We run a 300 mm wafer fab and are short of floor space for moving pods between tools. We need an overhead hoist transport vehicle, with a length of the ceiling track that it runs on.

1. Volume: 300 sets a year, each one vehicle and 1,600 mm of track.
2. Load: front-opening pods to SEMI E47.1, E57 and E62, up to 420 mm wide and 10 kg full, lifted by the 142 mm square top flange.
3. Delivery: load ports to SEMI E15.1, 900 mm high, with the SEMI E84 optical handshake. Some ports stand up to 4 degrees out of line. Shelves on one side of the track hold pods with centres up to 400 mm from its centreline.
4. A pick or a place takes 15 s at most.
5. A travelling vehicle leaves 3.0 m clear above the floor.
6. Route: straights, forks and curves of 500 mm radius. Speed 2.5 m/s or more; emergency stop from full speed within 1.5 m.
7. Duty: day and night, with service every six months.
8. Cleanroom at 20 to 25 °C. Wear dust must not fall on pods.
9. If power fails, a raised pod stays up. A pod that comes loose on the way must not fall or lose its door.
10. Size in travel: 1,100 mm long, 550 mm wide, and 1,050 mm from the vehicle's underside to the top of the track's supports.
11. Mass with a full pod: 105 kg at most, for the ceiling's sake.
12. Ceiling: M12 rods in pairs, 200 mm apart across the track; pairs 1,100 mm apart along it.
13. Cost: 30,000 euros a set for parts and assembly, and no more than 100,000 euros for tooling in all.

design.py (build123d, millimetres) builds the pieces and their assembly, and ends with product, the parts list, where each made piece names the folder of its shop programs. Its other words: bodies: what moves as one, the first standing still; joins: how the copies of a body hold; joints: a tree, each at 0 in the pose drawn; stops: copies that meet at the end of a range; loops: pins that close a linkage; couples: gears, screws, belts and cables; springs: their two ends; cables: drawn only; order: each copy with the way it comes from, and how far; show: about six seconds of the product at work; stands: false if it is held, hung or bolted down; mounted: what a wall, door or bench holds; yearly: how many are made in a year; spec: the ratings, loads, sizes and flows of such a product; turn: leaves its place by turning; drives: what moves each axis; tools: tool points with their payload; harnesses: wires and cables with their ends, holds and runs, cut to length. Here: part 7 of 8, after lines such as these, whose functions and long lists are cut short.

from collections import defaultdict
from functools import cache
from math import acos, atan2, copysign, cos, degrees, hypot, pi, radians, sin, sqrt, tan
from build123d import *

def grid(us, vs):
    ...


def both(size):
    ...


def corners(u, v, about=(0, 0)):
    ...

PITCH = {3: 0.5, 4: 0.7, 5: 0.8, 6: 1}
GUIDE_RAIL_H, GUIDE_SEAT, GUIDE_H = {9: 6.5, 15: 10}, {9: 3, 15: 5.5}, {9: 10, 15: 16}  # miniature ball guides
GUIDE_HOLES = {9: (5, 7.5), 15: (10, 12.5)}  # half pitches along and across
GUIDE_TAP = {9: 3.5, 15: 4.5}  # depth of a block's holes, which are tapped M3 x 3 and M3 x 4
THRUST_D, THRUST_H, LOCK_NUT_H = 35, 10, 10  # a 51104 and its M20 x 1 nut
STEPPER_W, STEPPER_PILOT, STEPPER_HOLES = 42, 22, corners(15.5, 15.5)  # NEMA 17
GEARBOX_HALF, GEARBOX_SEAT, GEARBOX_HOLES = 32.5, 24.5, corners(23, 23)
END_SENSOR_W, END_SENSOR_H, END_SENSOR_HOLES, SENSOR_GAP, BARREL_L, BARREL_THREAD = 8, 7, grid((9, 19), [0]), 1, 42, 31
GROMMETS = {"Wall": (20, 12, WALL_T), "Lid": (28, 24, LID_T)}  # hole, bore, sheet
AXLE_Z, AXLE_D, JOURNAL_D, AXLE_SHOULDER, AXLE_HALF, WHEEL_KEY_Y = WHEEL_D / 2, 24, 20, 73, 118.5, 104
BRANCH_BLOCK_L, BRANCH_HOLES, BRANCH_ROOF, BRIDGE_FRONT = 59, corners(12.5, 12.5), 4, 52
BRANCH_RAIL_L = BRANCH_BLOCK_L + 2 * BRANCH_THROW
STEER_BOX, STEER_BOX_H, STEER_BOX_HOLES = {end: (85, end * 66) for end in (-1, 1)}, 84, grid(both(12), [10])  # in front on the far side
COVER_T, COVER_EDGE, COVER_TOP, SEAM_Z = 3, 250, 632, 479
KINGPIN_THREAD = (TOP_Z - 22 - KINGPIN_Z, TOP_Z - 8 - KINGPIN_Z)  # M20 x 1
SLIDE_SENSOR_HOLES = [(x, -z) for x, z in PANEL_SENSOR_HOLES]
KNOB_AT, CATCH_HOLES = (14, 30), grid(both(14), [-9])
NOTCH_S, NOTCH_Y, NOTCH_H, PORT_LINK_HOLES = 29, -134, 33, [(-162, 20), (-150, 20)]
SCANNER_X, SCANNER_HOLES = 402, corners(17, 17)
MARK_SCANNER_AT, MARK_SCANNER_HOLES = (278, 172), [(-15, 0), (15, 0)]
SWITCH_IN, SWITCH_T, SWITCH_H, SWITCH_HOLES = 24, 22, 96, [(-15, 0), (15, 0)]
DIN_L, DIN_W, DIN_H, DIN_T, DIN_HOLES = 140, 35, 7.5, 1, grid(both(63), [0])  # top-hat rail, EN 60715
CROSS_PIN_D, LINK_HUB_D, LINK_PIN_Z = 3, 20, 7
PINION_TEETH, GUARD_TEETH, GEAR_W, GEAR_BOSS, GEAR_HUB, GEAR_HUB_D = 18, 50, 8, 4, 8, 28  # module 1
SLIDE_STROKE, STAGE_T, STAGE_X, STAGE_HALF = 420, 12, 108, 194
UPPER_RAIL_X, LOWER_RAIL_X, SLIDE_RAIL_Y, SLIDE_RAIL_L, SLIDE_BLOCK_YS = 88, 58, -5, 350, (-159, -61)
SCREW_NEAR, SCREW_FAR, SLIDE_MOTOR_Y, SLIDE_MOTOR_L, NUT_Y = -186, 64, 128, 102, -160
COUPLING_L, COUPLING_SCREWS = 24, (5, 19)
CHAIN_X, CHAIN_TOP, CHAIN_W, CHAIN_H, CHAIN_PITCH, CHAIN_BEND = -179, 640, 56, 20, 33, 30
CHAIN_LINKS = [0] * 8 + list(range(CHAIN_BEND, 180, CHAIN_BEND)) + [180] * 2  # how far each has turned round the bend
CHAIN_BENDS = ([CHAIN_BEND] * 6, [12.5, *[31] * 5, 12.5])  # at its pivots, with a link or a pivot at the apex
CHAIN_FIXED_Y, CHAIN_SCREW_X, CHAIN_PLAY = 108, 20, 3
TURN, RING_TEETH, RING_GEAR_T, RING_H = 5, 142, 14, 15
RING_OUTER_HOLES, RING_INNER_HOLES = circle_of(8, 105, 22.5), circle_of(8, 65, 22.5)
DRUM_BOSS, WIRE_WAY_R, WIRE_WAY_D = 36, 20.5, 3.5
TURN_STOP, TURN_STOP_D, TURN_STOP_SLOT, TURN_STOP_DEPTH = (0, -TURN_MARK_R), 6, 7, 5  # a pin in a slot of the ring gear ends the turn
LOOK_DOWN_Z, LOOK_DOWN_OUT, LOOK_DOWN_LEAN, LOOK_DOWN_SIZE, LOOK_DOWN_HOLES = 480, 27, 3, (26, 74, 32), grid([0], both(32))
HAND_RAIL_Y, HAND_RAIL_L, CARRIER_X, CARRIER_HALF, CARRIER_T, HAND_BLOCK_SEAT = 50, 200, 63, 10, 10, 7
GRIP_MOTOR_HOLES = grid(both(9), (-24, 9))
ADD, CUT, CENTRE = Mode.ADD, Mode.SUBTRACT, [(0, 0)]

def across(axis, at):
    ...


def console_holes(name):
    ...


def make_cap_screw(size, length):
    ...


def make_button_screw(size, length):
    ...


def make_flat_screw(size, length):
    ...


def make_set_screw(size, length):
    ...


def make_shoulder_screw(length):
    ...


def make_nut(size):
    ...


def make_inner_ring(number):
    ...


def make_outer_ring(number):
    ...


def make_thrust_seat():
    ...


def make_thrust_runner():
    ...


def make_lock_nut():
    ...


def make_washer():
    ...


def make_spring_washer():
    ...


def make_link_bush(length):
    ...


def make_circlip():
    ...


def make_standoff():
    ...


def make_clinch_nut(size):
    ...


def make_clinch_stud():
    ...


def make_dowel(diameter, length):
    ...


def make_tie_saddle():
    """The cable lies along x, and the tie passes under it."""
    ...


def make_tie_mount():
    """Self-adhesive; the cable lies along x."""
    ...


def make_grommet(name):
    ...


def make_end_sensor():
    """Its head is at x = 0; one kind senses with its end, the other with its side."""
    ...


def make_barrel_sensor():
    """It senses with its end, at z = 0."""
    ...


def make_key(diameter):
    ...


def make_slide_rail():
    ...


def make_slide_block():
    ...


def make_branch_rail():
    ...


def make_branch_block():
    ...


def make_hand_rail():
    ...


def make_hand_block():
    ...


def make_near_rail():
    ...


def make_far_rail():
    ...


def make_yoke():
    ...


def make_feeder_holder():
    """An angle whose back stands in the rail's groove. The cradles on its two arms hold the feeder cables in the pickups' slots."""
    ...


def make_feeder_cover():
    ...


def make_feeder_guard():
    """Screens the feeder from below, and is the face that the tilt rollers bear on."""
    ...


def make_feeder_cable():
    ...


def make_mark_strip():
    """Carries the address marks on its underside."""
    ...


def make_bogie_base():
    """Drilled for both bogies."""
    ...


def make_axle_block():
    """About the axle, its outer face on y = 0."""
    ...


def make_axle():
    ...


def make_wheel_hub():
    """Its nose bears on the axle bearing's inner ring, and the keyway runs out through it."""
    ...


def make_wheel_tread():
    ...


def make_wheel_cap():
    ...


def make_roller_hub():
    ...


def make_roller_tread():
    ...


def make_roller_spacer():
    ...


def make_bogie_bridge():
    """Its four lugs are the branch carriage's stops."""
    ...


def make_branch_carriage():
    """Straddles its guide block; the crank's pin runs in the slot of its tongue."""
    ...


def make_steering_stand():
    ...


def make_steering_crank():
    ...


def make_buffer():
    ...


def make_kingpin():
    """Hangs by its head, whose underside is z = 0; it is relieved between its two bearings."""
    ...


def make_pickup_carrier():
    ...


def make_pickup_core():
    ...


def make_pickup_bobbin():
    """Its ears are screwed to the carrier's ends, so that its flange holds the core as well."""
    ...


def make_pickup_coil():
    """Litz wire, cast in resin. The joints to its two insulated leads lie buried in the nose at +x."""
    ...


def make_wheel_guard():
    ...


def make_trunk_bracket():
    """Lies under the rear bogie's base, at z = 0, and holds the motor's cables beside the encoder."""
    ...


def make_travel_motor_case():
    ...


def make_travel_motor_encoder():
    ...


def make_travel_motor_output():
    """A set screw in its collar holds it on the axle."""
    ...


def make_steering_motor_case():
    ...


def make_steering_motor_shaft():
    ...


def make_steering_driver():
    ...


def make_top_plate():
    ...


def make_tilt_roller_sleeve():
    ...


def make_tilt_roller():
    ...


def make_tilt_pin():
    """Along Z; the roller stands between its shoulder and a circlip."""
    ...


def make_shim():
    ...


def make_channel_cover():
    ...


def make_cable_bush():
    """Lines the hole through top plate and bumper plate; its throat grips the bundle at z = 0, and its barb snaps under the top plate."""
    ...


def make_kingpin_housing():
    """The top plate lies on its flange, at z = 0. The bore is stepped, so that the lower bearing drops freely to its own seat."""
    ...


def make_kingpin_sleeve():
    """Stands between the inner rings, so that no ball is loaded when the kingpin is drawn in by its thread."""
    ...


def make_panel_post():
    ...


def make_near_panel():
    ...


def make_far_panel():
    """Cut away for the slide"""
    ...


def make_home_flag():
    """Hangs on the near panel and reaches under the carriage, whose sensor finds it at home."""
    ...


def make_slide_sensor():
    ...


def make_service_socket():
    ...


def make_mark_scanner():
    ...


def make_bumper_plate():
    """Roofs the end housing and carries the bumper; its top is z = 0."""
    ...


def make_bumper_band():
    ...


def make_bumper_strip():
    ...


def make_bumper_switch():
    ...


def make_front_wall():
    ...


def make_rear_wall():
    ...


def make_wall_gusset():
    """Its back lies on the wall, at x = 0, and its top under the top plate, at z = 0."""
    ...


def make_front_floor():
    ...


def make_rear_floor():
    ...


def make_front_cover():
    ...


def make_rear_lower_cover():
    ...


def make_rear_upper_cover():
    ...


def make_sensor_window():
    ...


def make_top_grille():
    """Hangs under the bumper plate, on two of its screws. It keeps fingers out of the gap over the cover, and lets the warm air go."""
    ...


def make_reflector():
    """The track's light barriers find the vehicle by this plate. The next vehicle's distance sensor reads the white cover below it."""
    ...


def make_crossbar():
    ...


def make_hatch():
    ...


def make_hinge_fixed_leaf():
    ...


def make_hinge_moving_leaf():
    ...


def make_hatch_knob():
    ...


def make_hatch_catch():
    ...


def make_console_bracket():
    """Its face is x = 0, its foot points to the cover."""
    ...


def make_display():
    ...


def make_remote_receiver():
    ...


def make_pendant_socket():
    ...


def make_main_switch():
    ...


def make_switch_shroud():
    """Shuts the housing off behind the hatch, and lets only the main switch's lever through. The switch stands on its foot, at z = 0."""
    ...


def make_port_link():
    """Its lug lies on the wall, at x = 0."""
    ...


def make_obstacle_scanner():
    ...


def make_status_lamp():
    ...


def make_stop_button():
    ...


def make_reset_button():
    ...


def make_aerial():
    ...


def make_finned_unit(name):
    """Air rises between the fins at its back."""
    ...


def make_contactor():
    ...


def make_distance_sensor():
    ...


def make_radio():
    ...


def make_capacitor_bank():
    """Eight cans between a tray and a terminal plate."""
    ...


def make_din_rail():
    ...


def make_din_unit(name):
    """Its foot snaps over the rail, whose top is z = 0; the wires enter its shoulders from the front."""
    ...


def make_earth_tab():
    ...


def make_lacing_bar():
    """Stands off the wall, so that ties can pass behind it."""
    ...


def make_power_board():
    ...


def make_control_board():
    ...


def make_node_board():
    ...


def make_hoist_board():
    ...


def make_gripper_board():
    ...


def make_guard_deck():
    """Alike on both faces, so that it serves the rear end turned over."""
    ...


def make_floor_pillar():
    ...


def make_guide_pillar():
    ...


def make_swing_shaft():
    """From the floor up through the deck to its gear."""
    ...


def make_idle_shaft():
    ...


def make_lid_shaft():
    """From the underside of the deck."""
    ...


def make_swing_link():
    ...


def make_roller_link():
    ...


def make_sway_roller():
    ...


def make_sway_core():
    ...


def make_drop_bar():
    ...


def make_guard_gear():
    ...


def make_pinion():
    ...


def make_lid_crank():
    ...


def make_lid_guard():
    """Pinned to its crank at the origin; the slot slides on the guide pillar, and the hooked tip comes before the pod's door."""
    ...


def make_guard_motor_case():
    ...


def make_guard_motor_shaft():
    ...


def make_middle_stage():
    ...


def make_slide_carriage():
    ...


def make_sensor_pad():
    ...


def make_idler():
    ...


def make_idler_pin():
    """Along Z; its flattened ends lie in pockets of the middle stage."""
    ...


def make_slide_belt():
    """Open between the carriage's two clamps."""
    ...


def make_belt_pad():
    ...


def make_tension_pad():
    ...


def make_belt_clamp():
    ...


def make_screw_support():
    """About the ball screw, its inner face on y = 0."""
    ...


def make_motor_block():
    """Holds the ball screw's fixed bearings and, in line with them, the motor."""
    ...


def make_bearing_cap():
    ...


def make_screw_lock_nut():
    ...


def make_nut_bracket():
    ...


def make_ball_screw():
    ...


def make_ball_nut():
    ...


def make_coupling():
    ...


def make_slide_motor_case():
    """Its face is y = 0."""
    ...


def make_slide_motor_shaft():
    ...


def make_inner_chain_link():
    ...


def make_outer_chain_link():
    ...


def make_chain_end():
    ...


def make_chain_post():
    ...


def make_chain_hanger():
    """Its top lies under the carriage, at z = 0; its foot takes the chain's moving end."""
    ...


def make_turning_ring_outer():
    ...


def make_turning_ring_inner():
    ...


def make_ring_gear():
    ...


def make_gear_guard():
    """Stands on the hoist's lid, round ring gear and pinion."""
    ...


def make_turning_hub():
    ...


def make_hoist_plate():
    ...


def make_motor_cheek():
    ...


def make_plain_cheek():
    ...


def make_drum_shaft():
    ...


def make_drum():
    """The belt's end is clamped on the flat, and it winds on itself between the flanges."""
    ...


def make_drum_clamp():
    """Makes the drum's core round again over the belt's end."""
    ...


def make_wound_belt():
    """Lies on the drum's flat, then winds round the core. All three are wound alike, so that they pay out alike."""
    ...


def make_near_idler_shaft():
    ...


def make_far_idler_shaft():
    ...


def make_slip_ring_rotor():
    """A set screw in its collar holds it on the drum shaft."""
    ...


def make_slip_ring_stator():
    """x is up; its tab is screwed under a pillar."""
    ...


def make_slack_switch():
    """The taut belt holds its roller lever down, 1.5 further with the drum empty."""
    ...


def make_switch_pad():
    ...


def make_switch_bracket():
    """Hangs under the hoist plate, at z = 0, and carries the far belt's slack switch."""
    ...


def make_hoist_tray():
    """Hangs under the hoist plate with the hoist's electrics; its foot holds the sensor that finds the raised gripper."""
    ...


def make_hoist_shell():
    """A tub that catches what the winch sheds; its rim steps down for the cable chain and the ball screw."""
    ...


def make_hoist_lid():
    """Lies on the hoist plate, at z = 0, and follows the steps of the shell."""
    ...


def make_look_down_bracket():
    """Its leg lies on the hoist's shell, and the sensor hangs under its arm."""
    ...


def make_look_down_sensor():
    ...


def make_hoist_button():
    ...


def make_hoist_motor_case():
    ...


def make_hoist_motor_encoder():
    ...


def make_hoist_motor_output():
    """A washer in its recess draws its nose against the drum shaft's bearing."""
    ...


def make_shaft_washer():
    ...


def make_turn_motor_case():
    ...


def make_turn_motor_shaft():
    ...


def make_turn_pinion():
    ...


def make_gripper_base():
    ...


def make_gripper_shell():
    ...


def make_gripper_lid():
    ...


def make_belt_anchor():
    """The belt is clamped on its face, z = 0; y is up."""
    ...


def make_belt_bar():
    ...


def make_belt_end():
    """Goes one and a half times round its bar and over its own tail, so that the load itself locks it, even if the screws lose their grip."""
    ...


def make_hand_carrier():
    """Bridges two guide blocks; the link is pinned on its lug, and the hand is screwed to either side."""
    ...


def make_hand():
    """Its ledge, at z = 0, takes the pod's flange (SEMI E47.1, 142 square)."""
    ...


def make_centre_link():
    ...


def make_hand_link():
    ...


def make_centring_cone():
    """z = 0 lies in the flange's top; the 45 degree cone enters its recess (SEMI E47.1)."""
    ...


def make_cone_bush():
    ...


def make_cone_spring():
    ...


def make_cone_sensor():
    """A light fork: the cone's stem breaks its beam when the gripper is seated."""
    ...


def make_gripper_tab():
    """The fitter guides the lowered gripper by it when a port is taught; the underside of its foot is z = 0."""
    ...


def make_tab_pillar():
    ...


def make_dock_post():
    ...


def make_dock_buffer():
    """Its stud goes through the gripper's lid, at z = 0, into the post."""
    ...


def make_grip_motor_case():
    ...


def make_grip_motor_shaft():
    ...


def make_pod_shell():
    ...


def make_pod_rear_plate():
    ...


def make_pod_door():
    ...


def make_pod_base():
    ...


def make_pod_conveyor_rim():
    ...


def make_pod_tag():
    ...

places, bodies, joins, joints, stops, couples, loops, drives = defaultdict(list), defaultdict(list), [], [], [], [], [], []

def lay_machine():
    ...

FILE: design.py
def sliding_out():
    moves = []
    for n in range(1, SLIDE_STROKE // CHAIN_PITCH + 1):
        bends = [0] * (CHAIN_LINKS.count(0) - (n + 1) // 2) + CHAIN_BENDS[n % 2] + [0] * len(CHAIN_LINKS)
        links = {f"chain link {k}": bends[k] - CHAIN_LINKS[k] + CHAIN_LINKS[k - 1] for k in range(2, len(CHAIN_LINKS) - 2)}
        moves.append({"move": {"slide": n * CHAIN_PITCH / 2, **links}, "seconds": 0.1, "steady": True})
    return moves


def threads(size, face, bottom, points=CENTRE, axis="Z", male=False, pitch=None):
    return [{"male": male, "d": size, "pitch": pitch or PITCH[size], "from": list(across(axis, face).from_local_coords(p)), "to": list(across(axis, bottom).from_local_coords(p))} for p in points]


def made(material, finish, *names, **words):
    return {name: {"folder": name.lower().replace(" ", "_"), "material": material, "finish": finish, **words} for name in names}


def bought(what, finish, material, grams, tapped=None, **words):
    return {"bought": what, "finish": finish, "material": material, "grams": grams, **({"threads": tapped} if tapped else {}), **words}


def copies(name, piece):
    return [place * piece for place in places[name]]


machine = lay_machine()

if __name__ == "__main__":
    assembly = Compound(children=[
        *copies("Near rail", make_near_rail()),  # Near rail
        *copies("Yoke", make_yoke()),  # Yoke
        *copies("Far rail", make_far_rail()),  # Far rail
        *copies("Feeder holder", make_feeder_holder()),  # Feeder holder
        *copies("Feeder cable", make_feeder_cable()),  # Feeder cable
        *copies("Feeder cover", make_feeder_cover()),  # Feeder cover
        *copies("Feeder guard", make_feeder_guard()),  # Feeder guard
        *copies("Mark strip", make_mark_strip()),  # Mark strip
        *copies("Top plate", make_top_plate()),  # Top plate
        *copies("Tilt roller", make_tilt_roller()),  # Tilt roller
        *copies("Tilt roller sleeve", make_tilt_roller_sleeve()),  # Tilt roller sleeve
        *copies("Tilt pin", make_tilt_pin()),  # Tilt pin
        *copies("Shim", make_shim()),  # Shim
        *copies("Cable bush", make_cable_bush()),  # Cable bush
        *copies("Channel cover", make_channel_cover()),  # Channel cover
        *copies("Kingpin housing", make_kingpin_housing()),  # Kingpin housing
        *copies("Kingpin sleeve", make_kingpin_sleeve()),  # Kingpin sleeve
        *copies("Bogie base", make_bogie_base()),  # Bogie base
        *copies("Dowel", make_dowel(4, 12)),  # Dowel
        *copies("Tie saddle", make_tie_saddle()),  # Tie saddle
        *copies("Tie mount", make_tie_mount()),  # Tie mount
        *copies("Steering sensor", make_end_sensor()),  # Steering sensor
        *copies("End sensor", make_end_sensor()),  # End sensor
        *copies("Kingpin", make_kingpin()),  # Kingpin
        *copies("Axle", make_axle()),  # Axle
        *copies("Key", make_key(JOURNAL_D)),  # Key
        *copies("Wide key", make_key(AXLE_D)),  # Wide key
        *copies("Travel motor case", make_travel_motor_case()),  # Travel motor case
        *copies("Travel motor encoder", make_travel_motor_encoder()),  # Travel motor encoder
        *copies("Travel motor output", make_travel_motor_output()),  # Travel motor output
        *copies("Axle block", make_axle_block()),  # Axle block
        *copies("Bogie bridge", make_bogie_bridge()),  # Bogie bridge
        *copies("Steering stand", make_steering_stand()),  # Steering stand
        *copies("Steering motor case", make_steering_motor_case()),  # Steering motor case
        *copies("Steering motor shaft", make_steering_motor_shaft()),  # Steering motor shaft
        *copies("Steering crank", make_steering_crank()),  # Steering crank
        *copies("Crank pin", make_dowel(6, 16)),  # Crank pin
        *copies("Steering driver", make_steering_driver()),  # Steering driver
        *copies("Branch rail", make_branch_rail()),  # Branch rail
        *copies("Branch block", make_branch_block()),  # Branch block
        *copies("Buffer", make_buffer()),  # Buffer
        *copies("Branch carriage", make_branch_carriage()),  # Branch carriage
        *copies("Roller hub", make_roller_hub()),  # Roller hub
        *copies("Roller tread", make_roller_tread()),  # Roller tread
        *copies("Roller spacer", make_roller_spacer()),  # Roller spacer
        *copies("Wheel hub", make_wheel_hub()),  # Wheel hub
        *copies("Wheel tread", make_wheel_tread()),  # Wheel tread
        *copies("Wheel cap", make_wheel_cap()),  # Wheel cap
        *copies("Spring washer", make_spring_washer()),  # Spring washer
        *copies("Pickup carrier", make_pickup_carrier()),  # Pickup carrier
        *copies("Pickup core", make_pickup_core()),  # Pickup core
        *copies("Pickup bobbin", make_pickup_bobbin()),  # Pickup bobbin
        *copies("Pickup coil", make_pickup_coil()),  # Pickup coil
        *copies("Thrust seat", make_thrust_seat()),  # Thrust seat
        *copies("Thrust runner", make_thrust_runner()),  # Thrust runner
        *copies("Lock nut", make_lock_nut()),  # Lock nut
        *copies("Wheel guard", make_wheel_guard()),  # Wheel guard
        *copies("Trunk bracket", make_trunk_bracket()),  # Trunk bracket
        *copies("Panel post", make_panel_post()),  # Panel post
        *copies("Mark scanner", make_mark_scanner()),  # Mark scanner
        *copies("Bumper plate", make_bumper_plate()),  # Bumper plate
        *copies("Bumper band", make_bumper_band()),  # Bumper band
        *copies("Bumper switch", make_bumper_switch()),  # Bumper switch
        *copies("Bumper strip", make_bumper_strip()),  # Bumper strip
        *copies("Slide rail", make_slide_rail()),  # Slide rail
        *copies("Slide block", make_slide_block()),  # Slide block
        *copies("Belt pad", make_belt_pad()),  # Belt pad
        *copies("Tension pad", make_tension_pad()),  # Tension pad
        *copies("Belt clamp", make_belt_clamp()),  # Belt clamp
        *copies("Middle stage", make_middle_stage()),  # Middle stage
        *copies("Idler pin", make_idler_pin()),  # Idler pin
        *copies("Idler", make_idler()),  # Idler
        *copies("Circlip", make_circlip()),  # Circlip
        *copies("Slide belt", make_slide_belt()),  # Slide belt
        *copies("Motor block", make_motor_block()),  # Motor block
        *copies("Bearing cap", make_bearing_cap()),  # Bearing cap
        *copies("Screw lock nut", make_screw_lock_nut()),  # Screw lock nut
        *copies("Ball screw", make_ball_screw()),  # Ball screw
        *copies("Ball nut", make_ball_nut()),  # Ball nut
        *copies("Coupling", make_coupling()),  # Coupling
        *copies("Slide motor case", make_slide_motor_case()),  # Slide motor case
        *copies("Slide motor shaft", make_slide_motor_shaft()),  # Slide motor shaft
        *copies("Nut bracket", make_nut_bracket()),  # Nut bracket
        *copies("Bracket dowel", make_dowel(6, 16)),  # Bracket dowel
        *copies("Screw support", make_screw_support()),  # Screw support
        *copies("Slide carriage", make_slide_carriage()),  # Slide carriage
        *copies("Sensor pad", make_sensor_pad()),  # Sensor pad
        *copies("Chain end", make_chain_end()),  # Chain end
        *copies("Inner chain link", make_inner_chain_link()),  # Inner chain link
        *copies("Outer chain link", make_outer_chain_link()),  # Outer chain link
        *copies("Chain hanger", make_chain_hanger()),  # Chain hanger
        *copies("Chain post", make_chain_post()),  # Chain post
        *copies("Turning ring outer", make_turning_ring_outer()),  # Turning ring outer
        *copies("Turning ring inner", make_turning_ring_inner()),  # Turning ring inner
        *copies("Ring gear", make_ring_gear()),  # Ring gear
        *copies("Hoist plate", make_hoist_plate()),  # Hoist plate
        *copies("Turn motor case", make_turn_motor_case()),  # Turn motor case
        *copies("Turn motor shaft", make_turn_motor_shaft()),  # Turn motor shaft
        *copies("Pinion", make_pinion()),  # Pinion
        *copies("Turn pinion", make_turn_pinion()),  # Turn pinion
        *copies("Stop pin", make_dowel(TURN_STOP_D, 20)),  # Stop pin
        *copies("Hoist lid", make_hoist_lid()),  # Hoist lid
        *copies("Lid grommet", make_grommet("Lid")),  # Lid grommet
        *copies("Gear guard", make_gear_guard()),  # Gear guard
        *copies("Switch bracket", make_switch_bracket()),  # Switch bracket
        *copies("Switch pad", make_switch_pad()),  # Switch pad
        *copies("Slack switch", make_slack_switch()),  # Slack switch
        *copies("Slip ring stator", make_slip_ring_stator()),  # Slip ring stator
        *copies("Slip ring rotor", make_slip_ring_rotor()),  # Slip ring rotor
        *copies("Hoist tray", make_hoist_tray()),  # Hoist tray
        *copies("Turn driver", make_finned_unit("Guard driver")),  # Turn driver
        *copies("Turning hub", make_turning_hub()),  # Turning hub
        *copies("Drum shaft", make_drum_shaft()),  # Drum shaft
        *copies("Drum", make_drum()),  # Drum
        *copies("Drum clamp", make_drum_clamp()),  # Drum clamp
        *copies("Far belt", make_wound_belt()),  # Far belt
        *copies("Near belt", make_wound_belt()),  # Near belt
        *copies("Plain cheek", make_plain_cheek()),  # Plain cheek
        *copies("Near idler shaft", make_near_idler_shaft()),  # Near idler shaft
        *copies("Far idler shaft", make_far_idler_shaft()),  # Far idler shaft
        *copies("Motor cheek", make_motor_cheek()),  # Motor cheek
        *copies("Hoist motor case", make_hoist_motor_case()),  # Hoist motor case
        *copies("Hoist motor encoder", make_hoist_motor_encoder()),  # Hoist motor encoder
        *copies("Hoist motor output", make_hoist_motor_output()),  # Hoist motor output
        *copies("Shaft washer", make_shaft_washer()),  # Shaft washer
        *copies("Hoist shell", make_hoist_shell()),  # Hoist shell
        *copies("Hoist button", make_hoist_button()),  # Hoist button
        *copies("Front wall", make_front_wall()),  # Front wall
        *copies("Clinch stud", make_clinch_stud()),  # Clinch stud
        *copies("Wall grommet", make_grommet("Wall")),  # Wall grommet
        *copies("Wall gusset", make_wall_gusset()),  # Wall gusset
        *copies("Lacing bar", make_lacing_bar()),  # Lacing bar
        *copies("DIN rail", make_din_rail()),  # DIN rail
        *copies("End stop", make_din_unit("End stop")),  # End stop
        *copies("Terminal", make_din_unit("Terminal")),  # Terminal
        *copies("Earth terminal", make_din_unit("Earth terminal")),  # Earth terminal
        *copies("Fuse terminal", make_din_unit("Fuse terminal")),  # Fuse terminal
        *copies("Fuse holder", make_din_unit("Fuse holder")),  # Fuse holder
        *copies("Inrush limiter", make_din_unit("Inrush limiter")),  # Inrush limiter
        *copies("Safety relay", make_din_unit("Safety relay")),  # Safety relay
        *copies("Servo amplifier", make_finned_unit("Servo amplifier")),  # Servo amplifier
        *copies("Slide amplifier", make_finned_unit("Slide amplifier")),  # Slide amplifier
        *copies("Converter", make_finned_unit("Converter")),  # Converter
        *copies("Distance sensor", make_distance_sensor()),  # Distance sensor
        *copies("Contactor", make_contactor()),  # Contactor
        *copies("Brake chopper", make_finned_unit("Brake chopper")),  # Brake chopper
        *copies("Guard driver", make_finned_unit("Guard driver")),  # Guard driver
        *copies("Guard deck", make_guard_deck()),  # Guard deck
        *copies("Barrel sensor", make_barrel_sensor()),  # Barrel sensor
        *copies("Home sensor", make_barrel_sensor()),  # Home sensor
        *copies("Guard motor case", make_guard_motor_case()),  # Guard motor case
        *copies("Guard motor shaft", make_guard_motor_shaft()),  # Guard motor shaft
        *copies("Swing shaft", make_swing_shaft()),  # Swing shaft
        *copies("Guard gear", make_guard_gear()),  # Guard gear
        *copies("Gear pin", make_dowel(CROSS_PIN_D, GEAR_HUB_D)),  # Gear pin
        *copies("Hub pin", make_dowel(CROSS_PIN_D, LINK_HUB_D)),  # Hub pin
        *copies("Lid shaft", make_lid_shaft()),  # Lid shaft
        *copies("Idle shaft", make_idle_shaft()),  # Idle shaft
        *copies("Washer", make_washer()),  # Washer
        *copies("Earth tab", make_earth_tab()),  # Earth tab
        *copies("Lid crank", make_lid_crank()),  # Lid crank
        *copies("Guide pillar", make_guide_pillar()),  # Guide pillar
        *copies("Lid guard", make_lid_guard()),  # Lid guard
        *copies("Short link bush", make_link_bush(3.4)),  # Short link bush
        *copies("Short link pin", make_shoulder_screw(3.5)),  # Short link pin
        *copies("Drop bar", make_drop_bar()),  # Drop bar
        *copies("Swing link", make_swing_link()),  # Swing link
        *copies("Roller link", make_roller_link()),  # Roller link
        *copies("Link bush", make_link_bush(5.4)),  # Link bush
        *copies("Sway core", make_sway_core()),  # Sway core
        *copies("Link pin", make_shoulder_screw(5.5)),  # Link pin
        *copies("Sway roller", make_sway_roller()),  # Sway roller
        *copies("Roller pin", make_shoulder_screw(16.5)),  # Roller pin
        *copies("Floor pillar", make_floor_pillar()),  # Floor pillar
        *copies("Front floor", make_front_floor()),  # Front floor
        *copies("Obstacle scanner", make_obstacle_scanner()),  # Obstacle scanner
        *copies("Look down sensor", make_look_down_sensor()),  # Look down sensor
        *copies("Look down bracket", make_look_down_bracket()),  # Look down bracket
        *copies("Rear wall", make_rear_wall()),  # Rear wall
        *copies("Capacitor bank", make_capacitor_bank()),  # Capacitor bank
        *copies("Radio", make_radio()),  # Radio
        *copies("Standoff", make_standoff()),  # Standoff
        *copies("Power board", make_power_board()),  # Power board
        *copies("Control board", make_control_board()),  # Control board
        *copies("Node board", make_node_board()),  # Node board
        *copies("Hoist board", make_hoist_board()),  # Hoist board
        *copies("Rear floor", make_rear_floor()),  # Rear floor
        *copies("Main switch", make_main_switch()),  # Main switch
        *copies("Switch shroud", make_switch_shroud()),  # Switch shroud
        *copies("Console bracket", make_console_bracket()),  # Console bracket
        *copies("Display", make_display()),  # Display
        *copies("Remote receiver", make_remote_receiver()),  # Remote receiver
        *copies("Pendant socket", make_pendant_socket()),  # Pendant socket
        *copies("Crossbar", make_crossbar()),  # Crossbar
        *copies("Port link", make_port_link()),  # Port link
        *copies("Front cover", make_front_cover()),  # Front cover
        *copies("Sensor window", make_sensor_window()),  # Sensor window
        *copies("Top grille", make_top_grille()),  # Top grille
        *copies("Status lamp", make_status_lamp()),  # Status lamp
        *copies("Stop button", make_stop_button()),  # Stop button
        *copies("Reset button", make_reset_button()),  # Reset button
        *copies("Rear lower cover", make_rear_lower_cover()),  # Rear lower cover
        *copies("Hatch catch", make_hatch_catch()),  # Hatch catch
        *copies("Hatch", make_hatch()),  # Hatch
        *copies("Hinge fixed leaf", make_hinge_fixed_leaf()),  # Hinge fixed leaf
        *copies("Hinge moving leaf", make_hinge_moving_leaf()),  # Hinge moving leaf
        *copies("Hatch knob", make_hatch_knob()),  # Hatch knob
        *copies("Rear upper cover", make_rear_upper_cover()),  # Rear upper cover
        *copies("Reflector", make_reflector()),  # Reflector
        *copies("Aerial", make_aerial()),  # Aerial
        *copies("Near panel", make_near_panel()),  # Near panel
        *copies("Slide sensor", make_slide_sensor()),  # Slide sensor
        *copies("Service socket", make_service_socket()),  # Service socket
        *copies("Home flag", make_home_flag()),  # Home flag
        *copies("Far panel", make_far_panel()),  # Far panel
        *copies("Gripper base", make_gripper_base()),  # Gripper base
        *copies("Gripper board", make_gripper_board()),  # Gripper board
        *copies("Cone bush", make_cone_bush()),  # Cone bush
        *copies("Cone spring", make_cone_spring()),  # Cone spring
        *copies("Cone sensor", make_cone_sensor()),  # Cone sensor
        *copies("Centring cone", make_centring_cone()),  # Centring cone
        *copies("Grip motor case", make_grip_motor_case()),  # Grip motor case
        *copies("Grip motor shaft", make_grip_motor_shaft()),  # Grip motor shaft
        *copies("Centre link", make_centre_link()),  # Centre link
        *copies("Hand rail", make_hand_rail()),  # Hand rail
        *copies("Pod shell", make_pod_shell()),  # Pod shell
        *copies("Pod rear plate", make_pod_rear_plate()),  # Pod rear plate
        *copies("Pod door", make_pod_door()),  # Pod door
        *copies("Pod base", make_pod_base()),  # Pod base
        *copies("Pod conveyor rim", make_pod_conveyor_rim()),  # Pod conveyor rim
        *copies("Pod tag", make_pod_tag()),  # Pod tag
        *copies("Hand block", make_hand_block()),  # Hand block
        *copies("Hand carrier", make_hand_carrier()),  # Hand carrier
        *copies("Hand", make_hand()),  # Hand
        *copies("Hand link", make_hand_link()),  # Hand link
        *copies("Gripper shell", make_gripper_shell()),  # Gripper shell
        *copies("Belt anchor", make_belt_anchor()),  # Belt anchor
        *copies("Belt end", make_belt_end()),  # Belt end
        *copies("Belt bar", make_belt_bar()),  # Belt bar
        *copies("Tab pillar", make_tab_pillar()),  # Tab pillar
        *copies("Dock post", make_dock_post()),  # Dock post
        *copies("Dock buffer", make_dock_buffer()),  # Dock buffer
        *copies("Gripper tab", make_gripper_tab()),  # Gripper tab
        *copies("Gripper lid", make_gripper_lid()),  # Gripper lid
        *copies("Button screw M3x8", make_button_screw(3, 8)),  # Button screw M3x8
        *copies("Button screw M3x12", make_button_screw(3, 12)),  # Button screw M3x12
        *copies("Button screw M4x6", make_button_screw(4, 6)),  # Button screw M4x6
        *copies("Button screw M4x8", make_button_screw(4, 8)),  # Button screw M4x8
        *copies("Button screw M4x10", make_button_screw(4, 10)),  # Button screw M4x10
        *copies("Button screw M4x25", make_button_screw(4, 25)),  # Button screw M4x25
        *copies("Button screw M5x16", make_button_screw(5, 16)),  # Button screw M5x16
        *copies("Button screw M6x16", make_button_screw(6, 16)),  # Button screw M6x16
        *copies("Cap screw M3x8", make_cap_screw(3, 8)),  # Cap screw M3x8
        *copies("Cap screw M3x10", make_cap_screw(3, 10)),  # Cap screw M3x10
        *copies("Cap screw M3x12", make_cap_screw(3, 12)),  # Cap screw M3x12
        *copies("Cap screw M3x16", make_cap_screw(3, 16)),  # Cap screw M3x16
        *copies("Cap screw M3x18", make_cap_screw(3, 18)),  # Cap screw M3x18
        *copies("Cap screw M3x25", make_cap_screw(3, 25)),  # Cap screw M3x25
        *copies("Cap screw M4x12", make_cap_screw(4, 12)),  # Cap screw M4x12
        *copies("Cap screw M4x16", make_cap_screw(4, 16)),  # Cap screw M4x16
        *copies("Cap screw M4x20", make_cap_screw(4, 20)),  # Cap screw M4x20
        *copies("Cap screw M4x35", make_cap_screw(4, 35)),  # Cap screw M4x35
        *copies("Cap screw M5x16", make_cap_screw(5, 16)),  # Cap screw M5x16
        *copies("Cap screw M5x20", make_cap_screw(5, 20)),  # Cap screw M5x20
        *copies("Cap screw M5x35", make_cap_screw(5, 35)),  # Cap screw M5x35
        *copies("Cap screw M5x40", make_cap_screw(5, 40)),  # Cap screw M5x40
        *copies("Cap screw M5x45", make_cap_screw(5, 45)),  # Cap screw M5x45
        *copies("Cap screw M5x70", make_cap_screw(5, 70)),  # Cap screw M5x70
        *copies("Cap screw M6x20", make_cap_screw(6, 20)),  # Cap screw M6x20
        *copies("Cap screw M6x25", make_cap_screw(6, 25)),  # Cap screw M6x25
        *copies("Cap screw M6x30", make_cap_screw(6, 30)),  # Cap screw M6x30
        *copies("Button screw M6x35", make_button_screw(6, 35)),  # Button screw M6x35
        *copies("Clinch nut M4", make_clinch_nut(4)),  # Clinch nut M4
        *copies("Clinch nut M5", make_clinch_nut(5)),  # Clinch nut M5
        *copies("Cover screw M4x10", make_button_screw(4, 10)),  # Cover screw M4x10
        *copies("Flat screw M3x10", make_flat_screw(3, 10)),  # Flat screw M3x10
        *copies("Flat screw M3x12", make_flat_screw(3, 12)),  # Flat screw M3x12
        *copies("Flat screw M3x20", make_flat_screw(3, 20)),  # Flat screw M3x20
        *copies("Flat screw M3x25", make_flat_screw(3, 25)),  # Flat screw M3x25
        *copies("Flat screw M4x12", make_flat_screw(4, 12)),  # Flat screw M4x12
        *copies("Flat screw M4x16", make_flat_screw(4, 16)),  # Flat screw M4x16
        *copies("Flat screw M4x20", make_flat_screw(4, 20)),  # Flat screw M4x20
        *copies("Flat screw M4x25", make_flat_screw(4, 25)),  # Flat screw M4x25
        *copies("Flat screw M4x60", make_flat_screw(4, 60)),  # Flat screw M4x60
        *copies("Flat screw M5x16", make_flat_screw(5, 16)),  # Flat screw M5x16
        *copies("Flat screw M5x20", make_flat_screw(5, 20)),  # Flat screw M5x20
        *copies("Flat screw M5x25", make_flat_screw(5, 25)),  # Flat screw M5x25
        *copies("Hub screw M4x12", make_cap_screw(4, 12)),  # Hub screw M4x12
        *copies("Inner ring 608", make_inner_ring("608")),  # Inner ring 608
        *copies("Inner ring 626", make_inner_ring("626")),  # Inner ring 626
        *copies("Inner ring 688", make_inner_ring("688")),  # Inner ring 688
        *copies("Inner ring 6004", make_inner_ring("6004")),  # Inner ring 6004
        *copies("Inner ring 6800", make_inner_ring("6800")),  # Inner ring 6800
        *copies("Inner ring 6804", make_inner_ring("6804")),  # Inner ring 6804
        *copies("Inner ring 6904", make_inner_ring("6904")),  # Inner ring 6904
        *copies("Nut M3", make_nut(3)),  # Nut M3
        *copies("Nut M4", make_nut(4)),  # Nut M4
        *copies("Outer ring 608", make_outer_ring("608")),  # Outer ring 608
        *copies("Outer ring 626", make_outer_ring("626")),  # Outer ring 626
        *copies("Outer ring 688", make_outer_ring("688")),  # Outer ring 688
        *copies("Outer ring 6004", make_outer_ring("6004")),  # Outer ring 6004
        *copies("Outer ring 6800", make_outer_ring("6800")),  # Outer ring 6800
        *copies("Outer ring 6804", make_outer_ring("6804")),  # Outer ring 6804
        *copies("Outer ring 6904", make_outer_ring("6904")),  # Outer ring 6904
        *copies("Set screw M4x5", make_set_screw(4, 5)),  # Set screw M4x5
        *copies("Set screw M4x6", make_set_screw(4, 6)),  # Set screw M4x6
        *copies("Set screw M4x8", make_set_screw(4, 8)),  # Set screw M4x8
        *copies("Thin nut M8x1", make_nut(8)),  # Thin nut M8x1
        *copies("Thin nut M12x1", make_nut(12)),  # Thin nut M12x1
        *copies("Thin nut M16x1", make_nut(16)),  # Thin nut M16x1
    ])

MILLED, SHEET, STAINLESS, STEEL = "aluminium 6061-T6", "aluminium 5052-H32", "stainless steel 304", "steel C45"
BRIGHT, BLACK, WHITE, SATIN = "aluminium", "#1d1d1f anodised", "#e6e5dd", "stainless steel"
TRAVEL_MOTOR = "servo gearmotor 200 V 400 W with brake 1.5 N m and encoder, right-angle hollow-shaft gearbox 6:1"
HOIST_MOTOR = "servo gearmotor 200 V 400 W with brake 1.5 N m and encoder, right-angle hollow-shaft gearbox 12:1"
SLIDE_MOTOR, STEERING_MOTOR = "servo motor 200 V 100 W with brake 0.32 N m and encoder", "stepper motor NEMA 17, 24 V 2 A, 0.65 N m"
GUARD_MOTOR, TURN_MOTOR = "stepper motor NEMA 17, 24 V 1.7 A, 0.45 N m", "stepper motor NEMA 17, 24 V 1.7 A, with planetary gearbox 5:1, output 8 on two ball bearings"
GRIP_MOTOR, BALL_SCREW, TURNING_RING = "DC motor 24 V 8 W with self-locking worm gearbox, 25 rpm", "ball screw 12 x 5 with flanged nut", "crossed roller bearing 55 x 120 x 15"
CHAIN, SLIP_RING = "cleanroom cable chain 56 x 20, pitch 33, radius 60", "through-bore slip ring 24 x 56, four ways, 24 V 2 A"
HOIST_BELT, HINGE, POD = "flat polyurethane belt 20 x 0.8 with steel cords and conductors", "friction torque hinge 32 x 32, 0.2 N m", "300 mm front-opening pod with 25 wafers"
TILT_ROLLER = "sealed ball bearing roller 10 x 22 x 12 with polyurethane coat"

product = {
    "name": "Overhead hoist transport vehicle",
    "yearly": 300,
    "pieces": {
        **made("aluminium 6063-T6", BRIGHT, "Near rail", "Far rail"),
        **made("aluminium 6063-T6", BLACK, "Mark strip", "Feeder guard"),
        **made("PVC", "#cfd3d2 plastic", "Feeder holder"),
        **made("PVC", "#b9b59f plastic", "Feeder cover"),
        **made(MILLED, BRIGHT, "Yoke", "Bogie base", "Axle block", "Wheel hub", "Roller hub", "Bogie bridge", "Steering crank", "Pickup carrier",
               "Kingpin housing", "Kingpin sleeve", "Crossbar", "Floor pillar", "Guide pillar", "Lid crank", "Idler", "Belt pad", "Tension pad", "Turning hub", "Hoist plate",
               "Motor cheek", "Plain cheek", "Drum", "Drum clamp", "Belt anchor", "Hand carrier", "Centre link", "Cone bush", "Tab pillar",
               "Wall gusset", "Belt bar", "Dock post"),
        **made(MILLED, BLACK, "Branch carriage", "Steering stand", "Top plate", "Panel post", "Bumper plate", "Front floor", "Rear floor", "Guard deck",
               "Middle stage", "Slide carriage", "Screw support", "Motor block", "Nut bracket", "Chain post", "Gripper base"),
        **made("aluminium 7075-T6", BLACK, "Swing link", "Roller link"),
        **made(SHEET, WHITE + " paint", "Near panel", "Far panel", "Bumper band"),
        **made(SHEET, BRIGHT, "Front wall", "Rear wall", "Reflector", "Console bracket", "Lacing bar", "Home flag", "Gripper lid", "Gripper tab", "Switch shroud"),
        **made(SHEET, BLACK, "Channel cover", "Chain hanger", "Switch bracket", "Hoist tray", "Hoist lid", "Top grille"),
        **made("ABS V0", WHITE + " plastic", "Front cover", "Rear lower cover", "Rear upper cover"),

        **made("ABS", "#7c7c7c plastic", "Hoist shell"),
        **made("ABS", "#939393 plastic", "Gripper shell"),
        **made("PC V0", "#1b1b1d plastic", "Sensor window"),
        **made("acetal (POM)", "white plastic", "Buffer", "Guard gear", "Sway core", "Centring cone"),
        **made("acetal (POM)", "black plastic", "Cable bush", "Sensor pad", "Switch pad"),
        **made("PA12", "black plastic", "Gear guard"),
        **made("PBT-GF30 V0", "black plastic", "Pickup bobbin"),
        **made("rubber PU", "#d8d424 plastic", "Wheel tread", "Roller tread"),
        **made("rubber PU", "black rubber", "Sway roller"),
        **made("rubber EPDM", "#5c5c5c plastic", "Bumper strip"),
        **made(STAINLESS, SATIN, "Roller spacer", "Lid shaft", "Drop bar", "Pinion", "Idler pin", "Belt clamp",
               "Near idler shaft", "Shaft washer", "Bearing cap", "Hand", "Hand link", "Tilt pin", "Turn pinion", "Trunk bracket", "Look down bracket"),
        **made("stainless steel 430", "#d8d8d8 paint", "Hatch"),
        **made("stainless spring steel 301", SATIN, "Cone spring"),
        **made("alloy steel 42CrMo4", "nickel", "Swing shaft", "Idle shaft", "Lid guard", "Far idler shaft"),  # bought quenched and tempered
        **made("structural steel S355", "nickel", "Wheel guard"),
        **made(STEEL, "nickel", "Axle", "Drum shaft", "Ring gear"),
        **made(STEEL, "nickel", "Kingpin", threads=threads(20, *KINGPIN_THREAD, male=True, pitch=1)),
        **made(STEEL, "#77787a nickel", "Wheel cap"),
        **made("ceramic ferrite MnZn", "dark grey", "Pickup core"),
        **made("copper winding", "black plastic", "Pickup coil"),
        **made("FR4", "green plastic", "Power board", "Control board", "Node board", "Hoist board", "Gripper board"),
        **{name: {"bought": f"{standard} {name.split()[-1]}", **({"finish": finish} if finish else {})} for name in places for kind, standard, finish in (
            ("Cap screw", "ISO4762", SATIN), ("Hub screw", "ISO4762", "blackened steel"), ("Button screw", "ISO7380", SATIN), ("Cover screw", "ISO7380", "blackened steel"),
            ("Flat screw", "ISO10642", SATIN), ("Set screw", "ISO4026", SATIN), ("Nut M", "ISO4032", SATIN), ("Thin nut", "ISO4035", SATIN),
            ("Inner ring", "BEARING", None), ("Outer ring", "BEARING", None)) if name.startswith(kind)},
        **{f"{name} ring 6904": bought("sealed ball bearing 6904, 20 x 37 x 9", "steel", "bearing steel 100Cr6", grams) for name, grams in (("Inner", 13), ("Outer", 24))},
        "Washer": {"bought": "ISO7089 M4"},
        "Crank pin": {"bought": "ISO2338 6x16"},
        "Bracket dowel": {"bought": "ISO2338 6x16"},
        "Stop pin": {"bought": "ISO2338 6x20"},
        "Gear pin": {"bought": "ISO2338 3x28"},
        "Hub pin": {"bought": "ISO2338 3x20"},
        "Shim": bought("laminated shim washer 4.3 x 9 x 2.4, peeled to size", SATIN, STAINLESS, 0.5),
        "Tilt roller": bought(TILT_ROLLER, "black plastic", "bearing steel 100Cr6", 10),
        "Tilt roller sleeve": bought(TILT_ROLLER, "steel", "bearing steel 100Cr6", 4),
        "Dowel": {"bought": "ISO2338 4x12"},
        "Spring washer": {"bought": "DIN137 M6", "finish": "blackened steel"},
        "Clinch nut M4": {"bought": "CLINCH M4"},
        "Clinch nut M5": {"bought": "CLINCH M5"},
        "Clinch stud": {"bought": "STUD M4x12", "finish": BRIGHT},
        "Standoff": {"bought": "STANDOFF M3x10"},
        "Key": bought("parallel key DIN 6885 A 6 x 6 x 20", "steel", STEEL, 5),
        "Wide key": bought("parallel key DIN 6885 A 8 x 7 x 20", "steel", STEEL, 8),
        "Circlip": bought("circlip DIN 471 10 x 1", SATIN, "spring steel", 0.3, flexible=True),
        "Lock nut": bought("self-locking bearing nut M20 x 1", "steel", STEEL, 35, threads(JOURNAL_D, 0, LOCK_NUT_H, pitch=1)),
        "Screw lock nut": bought("self-locking bearing nut M8 x 1", "steel", STEEL, 5, threads(8, 0, 5, pitch=1)),
        "Thrust seat": bought("thrust ball bearing 51104", "steel", "bearing steel 100Cr6", 20),
        "Thrust runner": bought("thrust ball bearing 51104", "steel", "bearing steel 100Cr6", 18),
        "Short link pin": bought("shoulder screw 5 x 3.5, M4", SATIN, STAINLESS, 2.5, threads(4, 0, -4, male=True)),
        "Link pin": bought("shoulder screw 5 x 5.5, M4", SATIN, STAINLESS, 3, threads(4, 0, -4, male=True)),
        "Roller pin": bought("shoulder screw 5 x 16.5, M4", SATIN, STAINLESS, 4.5, threads(4, 0, -4, male=True)),
        "Short link bush": bought("dry polymer sleeve bearing 5 x 7 x 3.4", "#e3d9a8 plastic", "acetal (POM)", 0.1),
        "Link bush": bought("dry polymer sleeve bearing 5 x 7 x 5.4", "#e3d9a8 plastic", "acetal (POM)", 0.15),
        "Dock buffer": bought("conical polyurethane buffer 11 x 10, 90 Shore A, on a steel stud M4", "black rubber", "rubber PU", 2, threads(4, 0, -8, male=True)),
        "Tie saddle": bought("cable tie saddle 15 x 10, M3", "white plastic", "PA6", 0.7),
        "Tie mount": bought("self-adhesive cable tie mount 13 x 13", "white plastic", "PA6", 0.4),
        **{f"{name} grommet": bought(f"cable grommet {bore} for a hole of {hole}, groove {sheet:.1f}", "black rubber", "rubber EPDM", 2)
           for name, (hole, bore, sheet) in GROMMETS.items()},
        "Earth tab": bought("angled flat tab DIN 46342 6.3 x 0.8, for M4", "nickel", "brass", 1),
        "DIN rail": bought(f"top-hat rail 35 x 7.5, {DIN_L} long", "zinc steel", "galvanised steel DX51D", 45),
        "End stop": bought("end stop for top-hat rail", "#9a9a9a plastic", "PA6 V0", 7),
        "Terminal": bought("push-in terminal 2.5 mm2, four ways, 800 V 24 A", "#9a9a9a plastic", "PA6 V0", 10),
        "Earth terminal": bought("push-in earth terminal 2.5 mm2, four ways", "#7fb238 plastic", "PA6 V0", 13),
        "Fuse terminal": bought("fuse terminal with fuse 5 x 20, 24 V 4 A", "black plastic", "PA6 V0", 15),
        "Fuse holder": bought("fuse holder with fuse 10 x 38, 600 V DC 2 A", "white plastic", "PA6 V0", 58),
        "Inrush limiter": bought("inrush limiter 400 V DC 16 A: 47 ohm, bridged after 0.3 s, with thermal fuse", "#9a9a9a plastic", "PA6 V0", 110),
        "Safety relay": bought("safety relay 24 V 3 W for stop button, scanner and switch strips, with monitored reset and feedback loop; "
                               "pulse-tested outputs 2 A, one undelayed and three off-delayed 1 s", "#e2c51f plastic", "PA6 V0", 170),
        "End sensor": bought("inductive sensor 8 x 7 x 25, 2 mm on all metals, 24 V, with lead", "black plastic", "PBT-GF30", 4),
        "Steering sensor": bought("inductive sensor 8 x 7 x 25, side-sensing, 2 mm on all metals, 24 V, with lead", "black plastic", "PBT-GF30", 4),
        "Barrel sensor": bought("inductive sensor M8, 2 mm on all metals, 24 V, with lead", SATIN, STAINLESS, 8, threads(8, 0, -BARREL_THREAD, male=True, pitch=1)),
        "Home sensor": bought("inductive sensor M8, non-flush, 6 mm on all metals, 24 V, with lead", SATIN, STAINLESS, 8, threads(8, 0, -BARREL_THREAD, male=True, pitch=1)),
        "Bumper switch": bought("self-adhesive ribbon switch 14 x 4, 24 V, with end resistor and lead", "#e2c51f plastic", "PVC", 32),
        "Slack switch": bought("sealed microswitch with roller lever and leads, 24 V 0.1 A", "black plastic", "PBT-GF30", 7),
        "Cone sensor": bought("fork light barrier 24 V, gap 14, with lead", "black plastic", "PC", 5),
        "Slip ring stator": bought(SLIP_RING, "black paint", MILLED, 110),
        "Slip ring rotor": bought(SLIP_RING, BRIGHT, MILLED, 60, threads(4, -DRUM_BOSS / 2, -AXLE_D / 2, [(0, 20)], "X")),
        **{f"{name} rail": bought(f"miniature linear guide size {size}, {length} long", SATIN, "stainless steel 440C", round(length * weight))
           for name, size, length, weight in (("Slide", 15, SLIDE_RAIL_L, 1.06), ("Branch", 15, BRANCH_RAIL_L, 1.06), ("Hand", 9, HAND_RAIL_L, 0.38))},
        **{f"{name} block": bought(f"miniature linear guide size {size}, {length} long", SATIN, "stainless steel 440C", grams, threads(3, GUIDE_H[size], GUIDE_H[size] - GUIDE_TAP[size], corners(*GUIDE_HOLES[size])))
           for name, size, length, grams in (("Slide", 15, SLIDE_RAIL_L, 59), ("Hand", 9, HAND_RAIL_L, 16))},
        "Branch block": bought(f"miniature linear guide size 15, {BRANCH_RAIL_L} long", SATIN, "stainless steel 440C", 92, threads(3, GUIDE_H[15], GUIDE_H[15] - GUIDE_TAP[15], BRANCH_HOLES)),
        "Travel motor case": bought(TRAVEL_MOTOR, BRIGHT, "aluminium A380", 2400, threads(5, GEARBOX_HALF, GEARBOX_HALF - 12, GEARBOX_HOLES, "Y")),
        "Travel motor encoder": bought(TRAVEL_MOTOR, "black plastic", "PBT-GF30", 200),
        "Travel motor output": bought(TRAVEL_MOTOR, "steel", STEEL, 300, threads(4, -17.5, -AXLE_D / 2, [(0, GEARBOX_HALF + 6)], "X")),
        "Hoist motor case": bought(HOIST_MOTOR, BRIGHT, "aluminium A380", 2500),
        "Hoist motor encoder": bought(HOIST_MOTOR, "black plastic", "PBT-GF30", 180),
        "Hoist motor output": bought(HOIST_MOTOR, "steel", STEEL, 340),
        **{f"{name} motor case": bought(what, "black paint", "aluminium A380", grams, threads(3, 0, -5, STEPPER_HOLES))
           for name, what, grams in (("Steering", STEERING_MOTOR, 470), ("Guard", GUARD_MOTOR, 270), ("Turn", TURN_MOTOR, 520))},
        **{f"{name} motor shaft": bought(what, "steel", STEEL, grams) for name, what, grams in (
            ("Steering", STEERING_MOTOR, 7), ("Guard", GUARD_MOTOR, 7), ("Turn", TURN_MOTOR, 18), ("Slide", SLIDE_MOTOR, 18), ("Grip", GRIP_MOTOR, 7))},
        "Slide motor case": bought(SLIDE_MOTOR, "black paint", "aluminium A380", 620),
        "Grip motor case": bought(GRIP_MOTOR, "zinc steel", "zinc", 160, threads(3, 0, 6, GRIP_MOTOR_HOLES)),
        "Ball screw": bought(BALL_SCREW, "steel", "bearing steel 100Cr6", 230, threads(8, SCREW_FAR + 19, SCREW_FAR + 26, male=True, pitch=1)),
        "Ball nut": bought(BALL_SCREW, "steel", "bearing steel 100Cr6", 120),
        "Coupling": bought("bellows coupling 19 x 24, bores 8, for set screws", BRIGHT, MILLED, 15, threads(4, 9.5, 4, grid([0], COUPLING_SCREWS), "X")),
        "Turning ring outer": bought(TURNING_RING, "steel", "bearing steel 100Cr6", 620),
        "Turning ring inner": bought(TURNING_RING, "steel", "bearing steel 100Cr6", 380, threads(5, 0, RING_H, RING_INNER_HOLES)),
        "Slide belt": bought("flat polyurethane belt 20 x 0.8 with steel cords", "black rubber", "rubber PU", 25),
        **{name: bought(HOIST_BELT, "white rubber", "rubber PU", 90, flexible=True) for name in ("Near belt", "Far belt")},
        "Belt end": bought(HOIST_BELT + ", clamped end", "white rubber", "rubber PU", 2),
        **{f"{name} chain link": bought(CHAIN, "#a8a8a8 plastic", "PA6-GF30", 16) for name in ("Inner", "Outer")},
        "Chain end": bought(CHAIN, "#a8a8a8 plastic", "PA6-GF30", 16, threads(4, *both(CHAIN_H / 2), grid(both(CHAIN_SCREW_X), [-CHAIN_PITCH / 2]))),
        "Feeder cable": bought("litz feeder cable 25 mm2", "#b3282d plastic", "copper", 450),
        "Hinge fixed leaf": bought(HINGE, SATIN, STAINLESS, 9),
        "Hinge moving leaf": bought(HINGE, SATIN, STAINLESS, 8),
        "Hatch knob": bought("knob 16, M4", "black plastic", "PA6", 3, threads(4, 0, 8)),
        "Hatch catch": bought("magnet catch 38", "white plastic", "PA6", 14, threads(3, -COVER_T, -COVER_T - 8, CATCH_HOLES)),
        "Servo amplifier": bought("servo amplifier 300 V DC 400 W with two-channel safe torque off", "dark grey plastic", "PC-ABS V0", 650),
        "Slide amplifier": bought("servo amplifier 300 V DC 100 W with two-channel safe torque off", "dark grey plastic", "PC-ABS V0", 500),
        "Converter": bought("DC converter 300 V to 24 V 240 W", BRIGHT, MILLED, 550),
        "Contactor": bought("DC contactor 400 V 20 A with mirror contact, coil 24 V", "dark grey plastic", "PBT-GF30 V0", 320),
        "Brake chopper": bought("brake chopper for 300 V DC, on at 335 V, with resistor 100 ohm 40 W and thermal fuse", BRIGHT, MILLED, 210),
        "Capacitor bank": bought("capacitor module 350 V 14 mF with fuse, bleeder and discharge resistor 470 ohm 50 W", "black plastic", MILLED, 2100),
        **{name: bought("CAN stepper driver 24 V 3.1 A with two sensor inputs and two-channel safe torque off", "black paint", MILLED, 120) for name in ("Guard driver", "Turn driver")},
        "Steering driver": bought("cased CAN stepper driver 24 V 2 A with two sensor inputs and two-channel safe torque off", "#bdbdbd paint", MILLED, 160, threads(4, 0, 10, STEER_BOX_HOLES)),
        "Radio": bought("wireless LAN client 24 V 5 W", BRIGHT, MILLED, 260),
        "Distance sensor": bought("laser distance sensor 24 V 3 W", "black plastic", "PC", 380),
        "Obstacle scanner": bought("laser area scanner 24 V 4 W", "#9a9a9a plastic", "PC", 130, threads(3, 0, 10, SCANNER_HOLES)),
        "Look down sensor": bought("look-down laser sensor 24 V 2 W", "dark grey plastic", "PC", 90, threads(3, 0, 10, LOOK_DOWN_HOLES)),
        "Mark scanner": bought("bar code scanner 24 V 2 W", "black plastic", "PC", 45, threads(3, 0, 10, MARK_SCANNER_HOLES)),
        "Slide sensor": bought("flat inductive sensor, 5 mm on all metals, 24 V, with lead", "black plastic", "PBT-GF30", 8, threads(3, 0, 6, SLIDE_SENSOR_HOLES)),
        "Port link": bought("optical port link 24 V, SEMI E84", "#a5a5a5 plastic", "PC", 60, threads(3, 0, -8, PORT_LINK_HOLES, "X")),
        "Main switch": bought("two-pole DC circuit breaker 400 V 10 A in a finger-safe case, its outputs bridged, with a third pole that closes when off", "dark grey plastic", "PBT-GF30 V0", 160, threads(3, 0, 10, SWITCH_HOLES)),
        **{name: bought(what, "black plastic", "PC", grams, threads(3, 0, 10, console_holes(name))) for name, what, grams in (
            ("Display", "status display 24 V 2 W", 60), ("Remote receiver", "infrared receiver 24 V", 15), ("Pendant socket", "pendant socket RJ45", 20))},
        "Status lamp": bought("signal lamp 24 V 1 W, M12", "#b5b5b5 plastic", "PC", 18, threads(12, 0, -16, male=True, pitch=1)),
        "Stop button": bought("emergency stop button, 2 NC, M16", "#c0281e plastic", "PA6", 25, threads(16, 0, -14, male=True, pitch=1)),
        "Reset button": bought("push button 24 V, 1 NO, M16", "#2a5fb0 plastic", "PA6", 12, threads(16, 0, -14, male=True, pitch=1)),
        "Hoist button": bought("push button 24 V, M16", "#8e8e8e plastic", "PA6", 14, threads(16, 0, -16, male=True, pitch=1)),
        "Service socket": bought("service socket M8 with cap and leads", "black plastic", "PA6", 4, threads(8, 0, -9, male=True, pitch=1)),
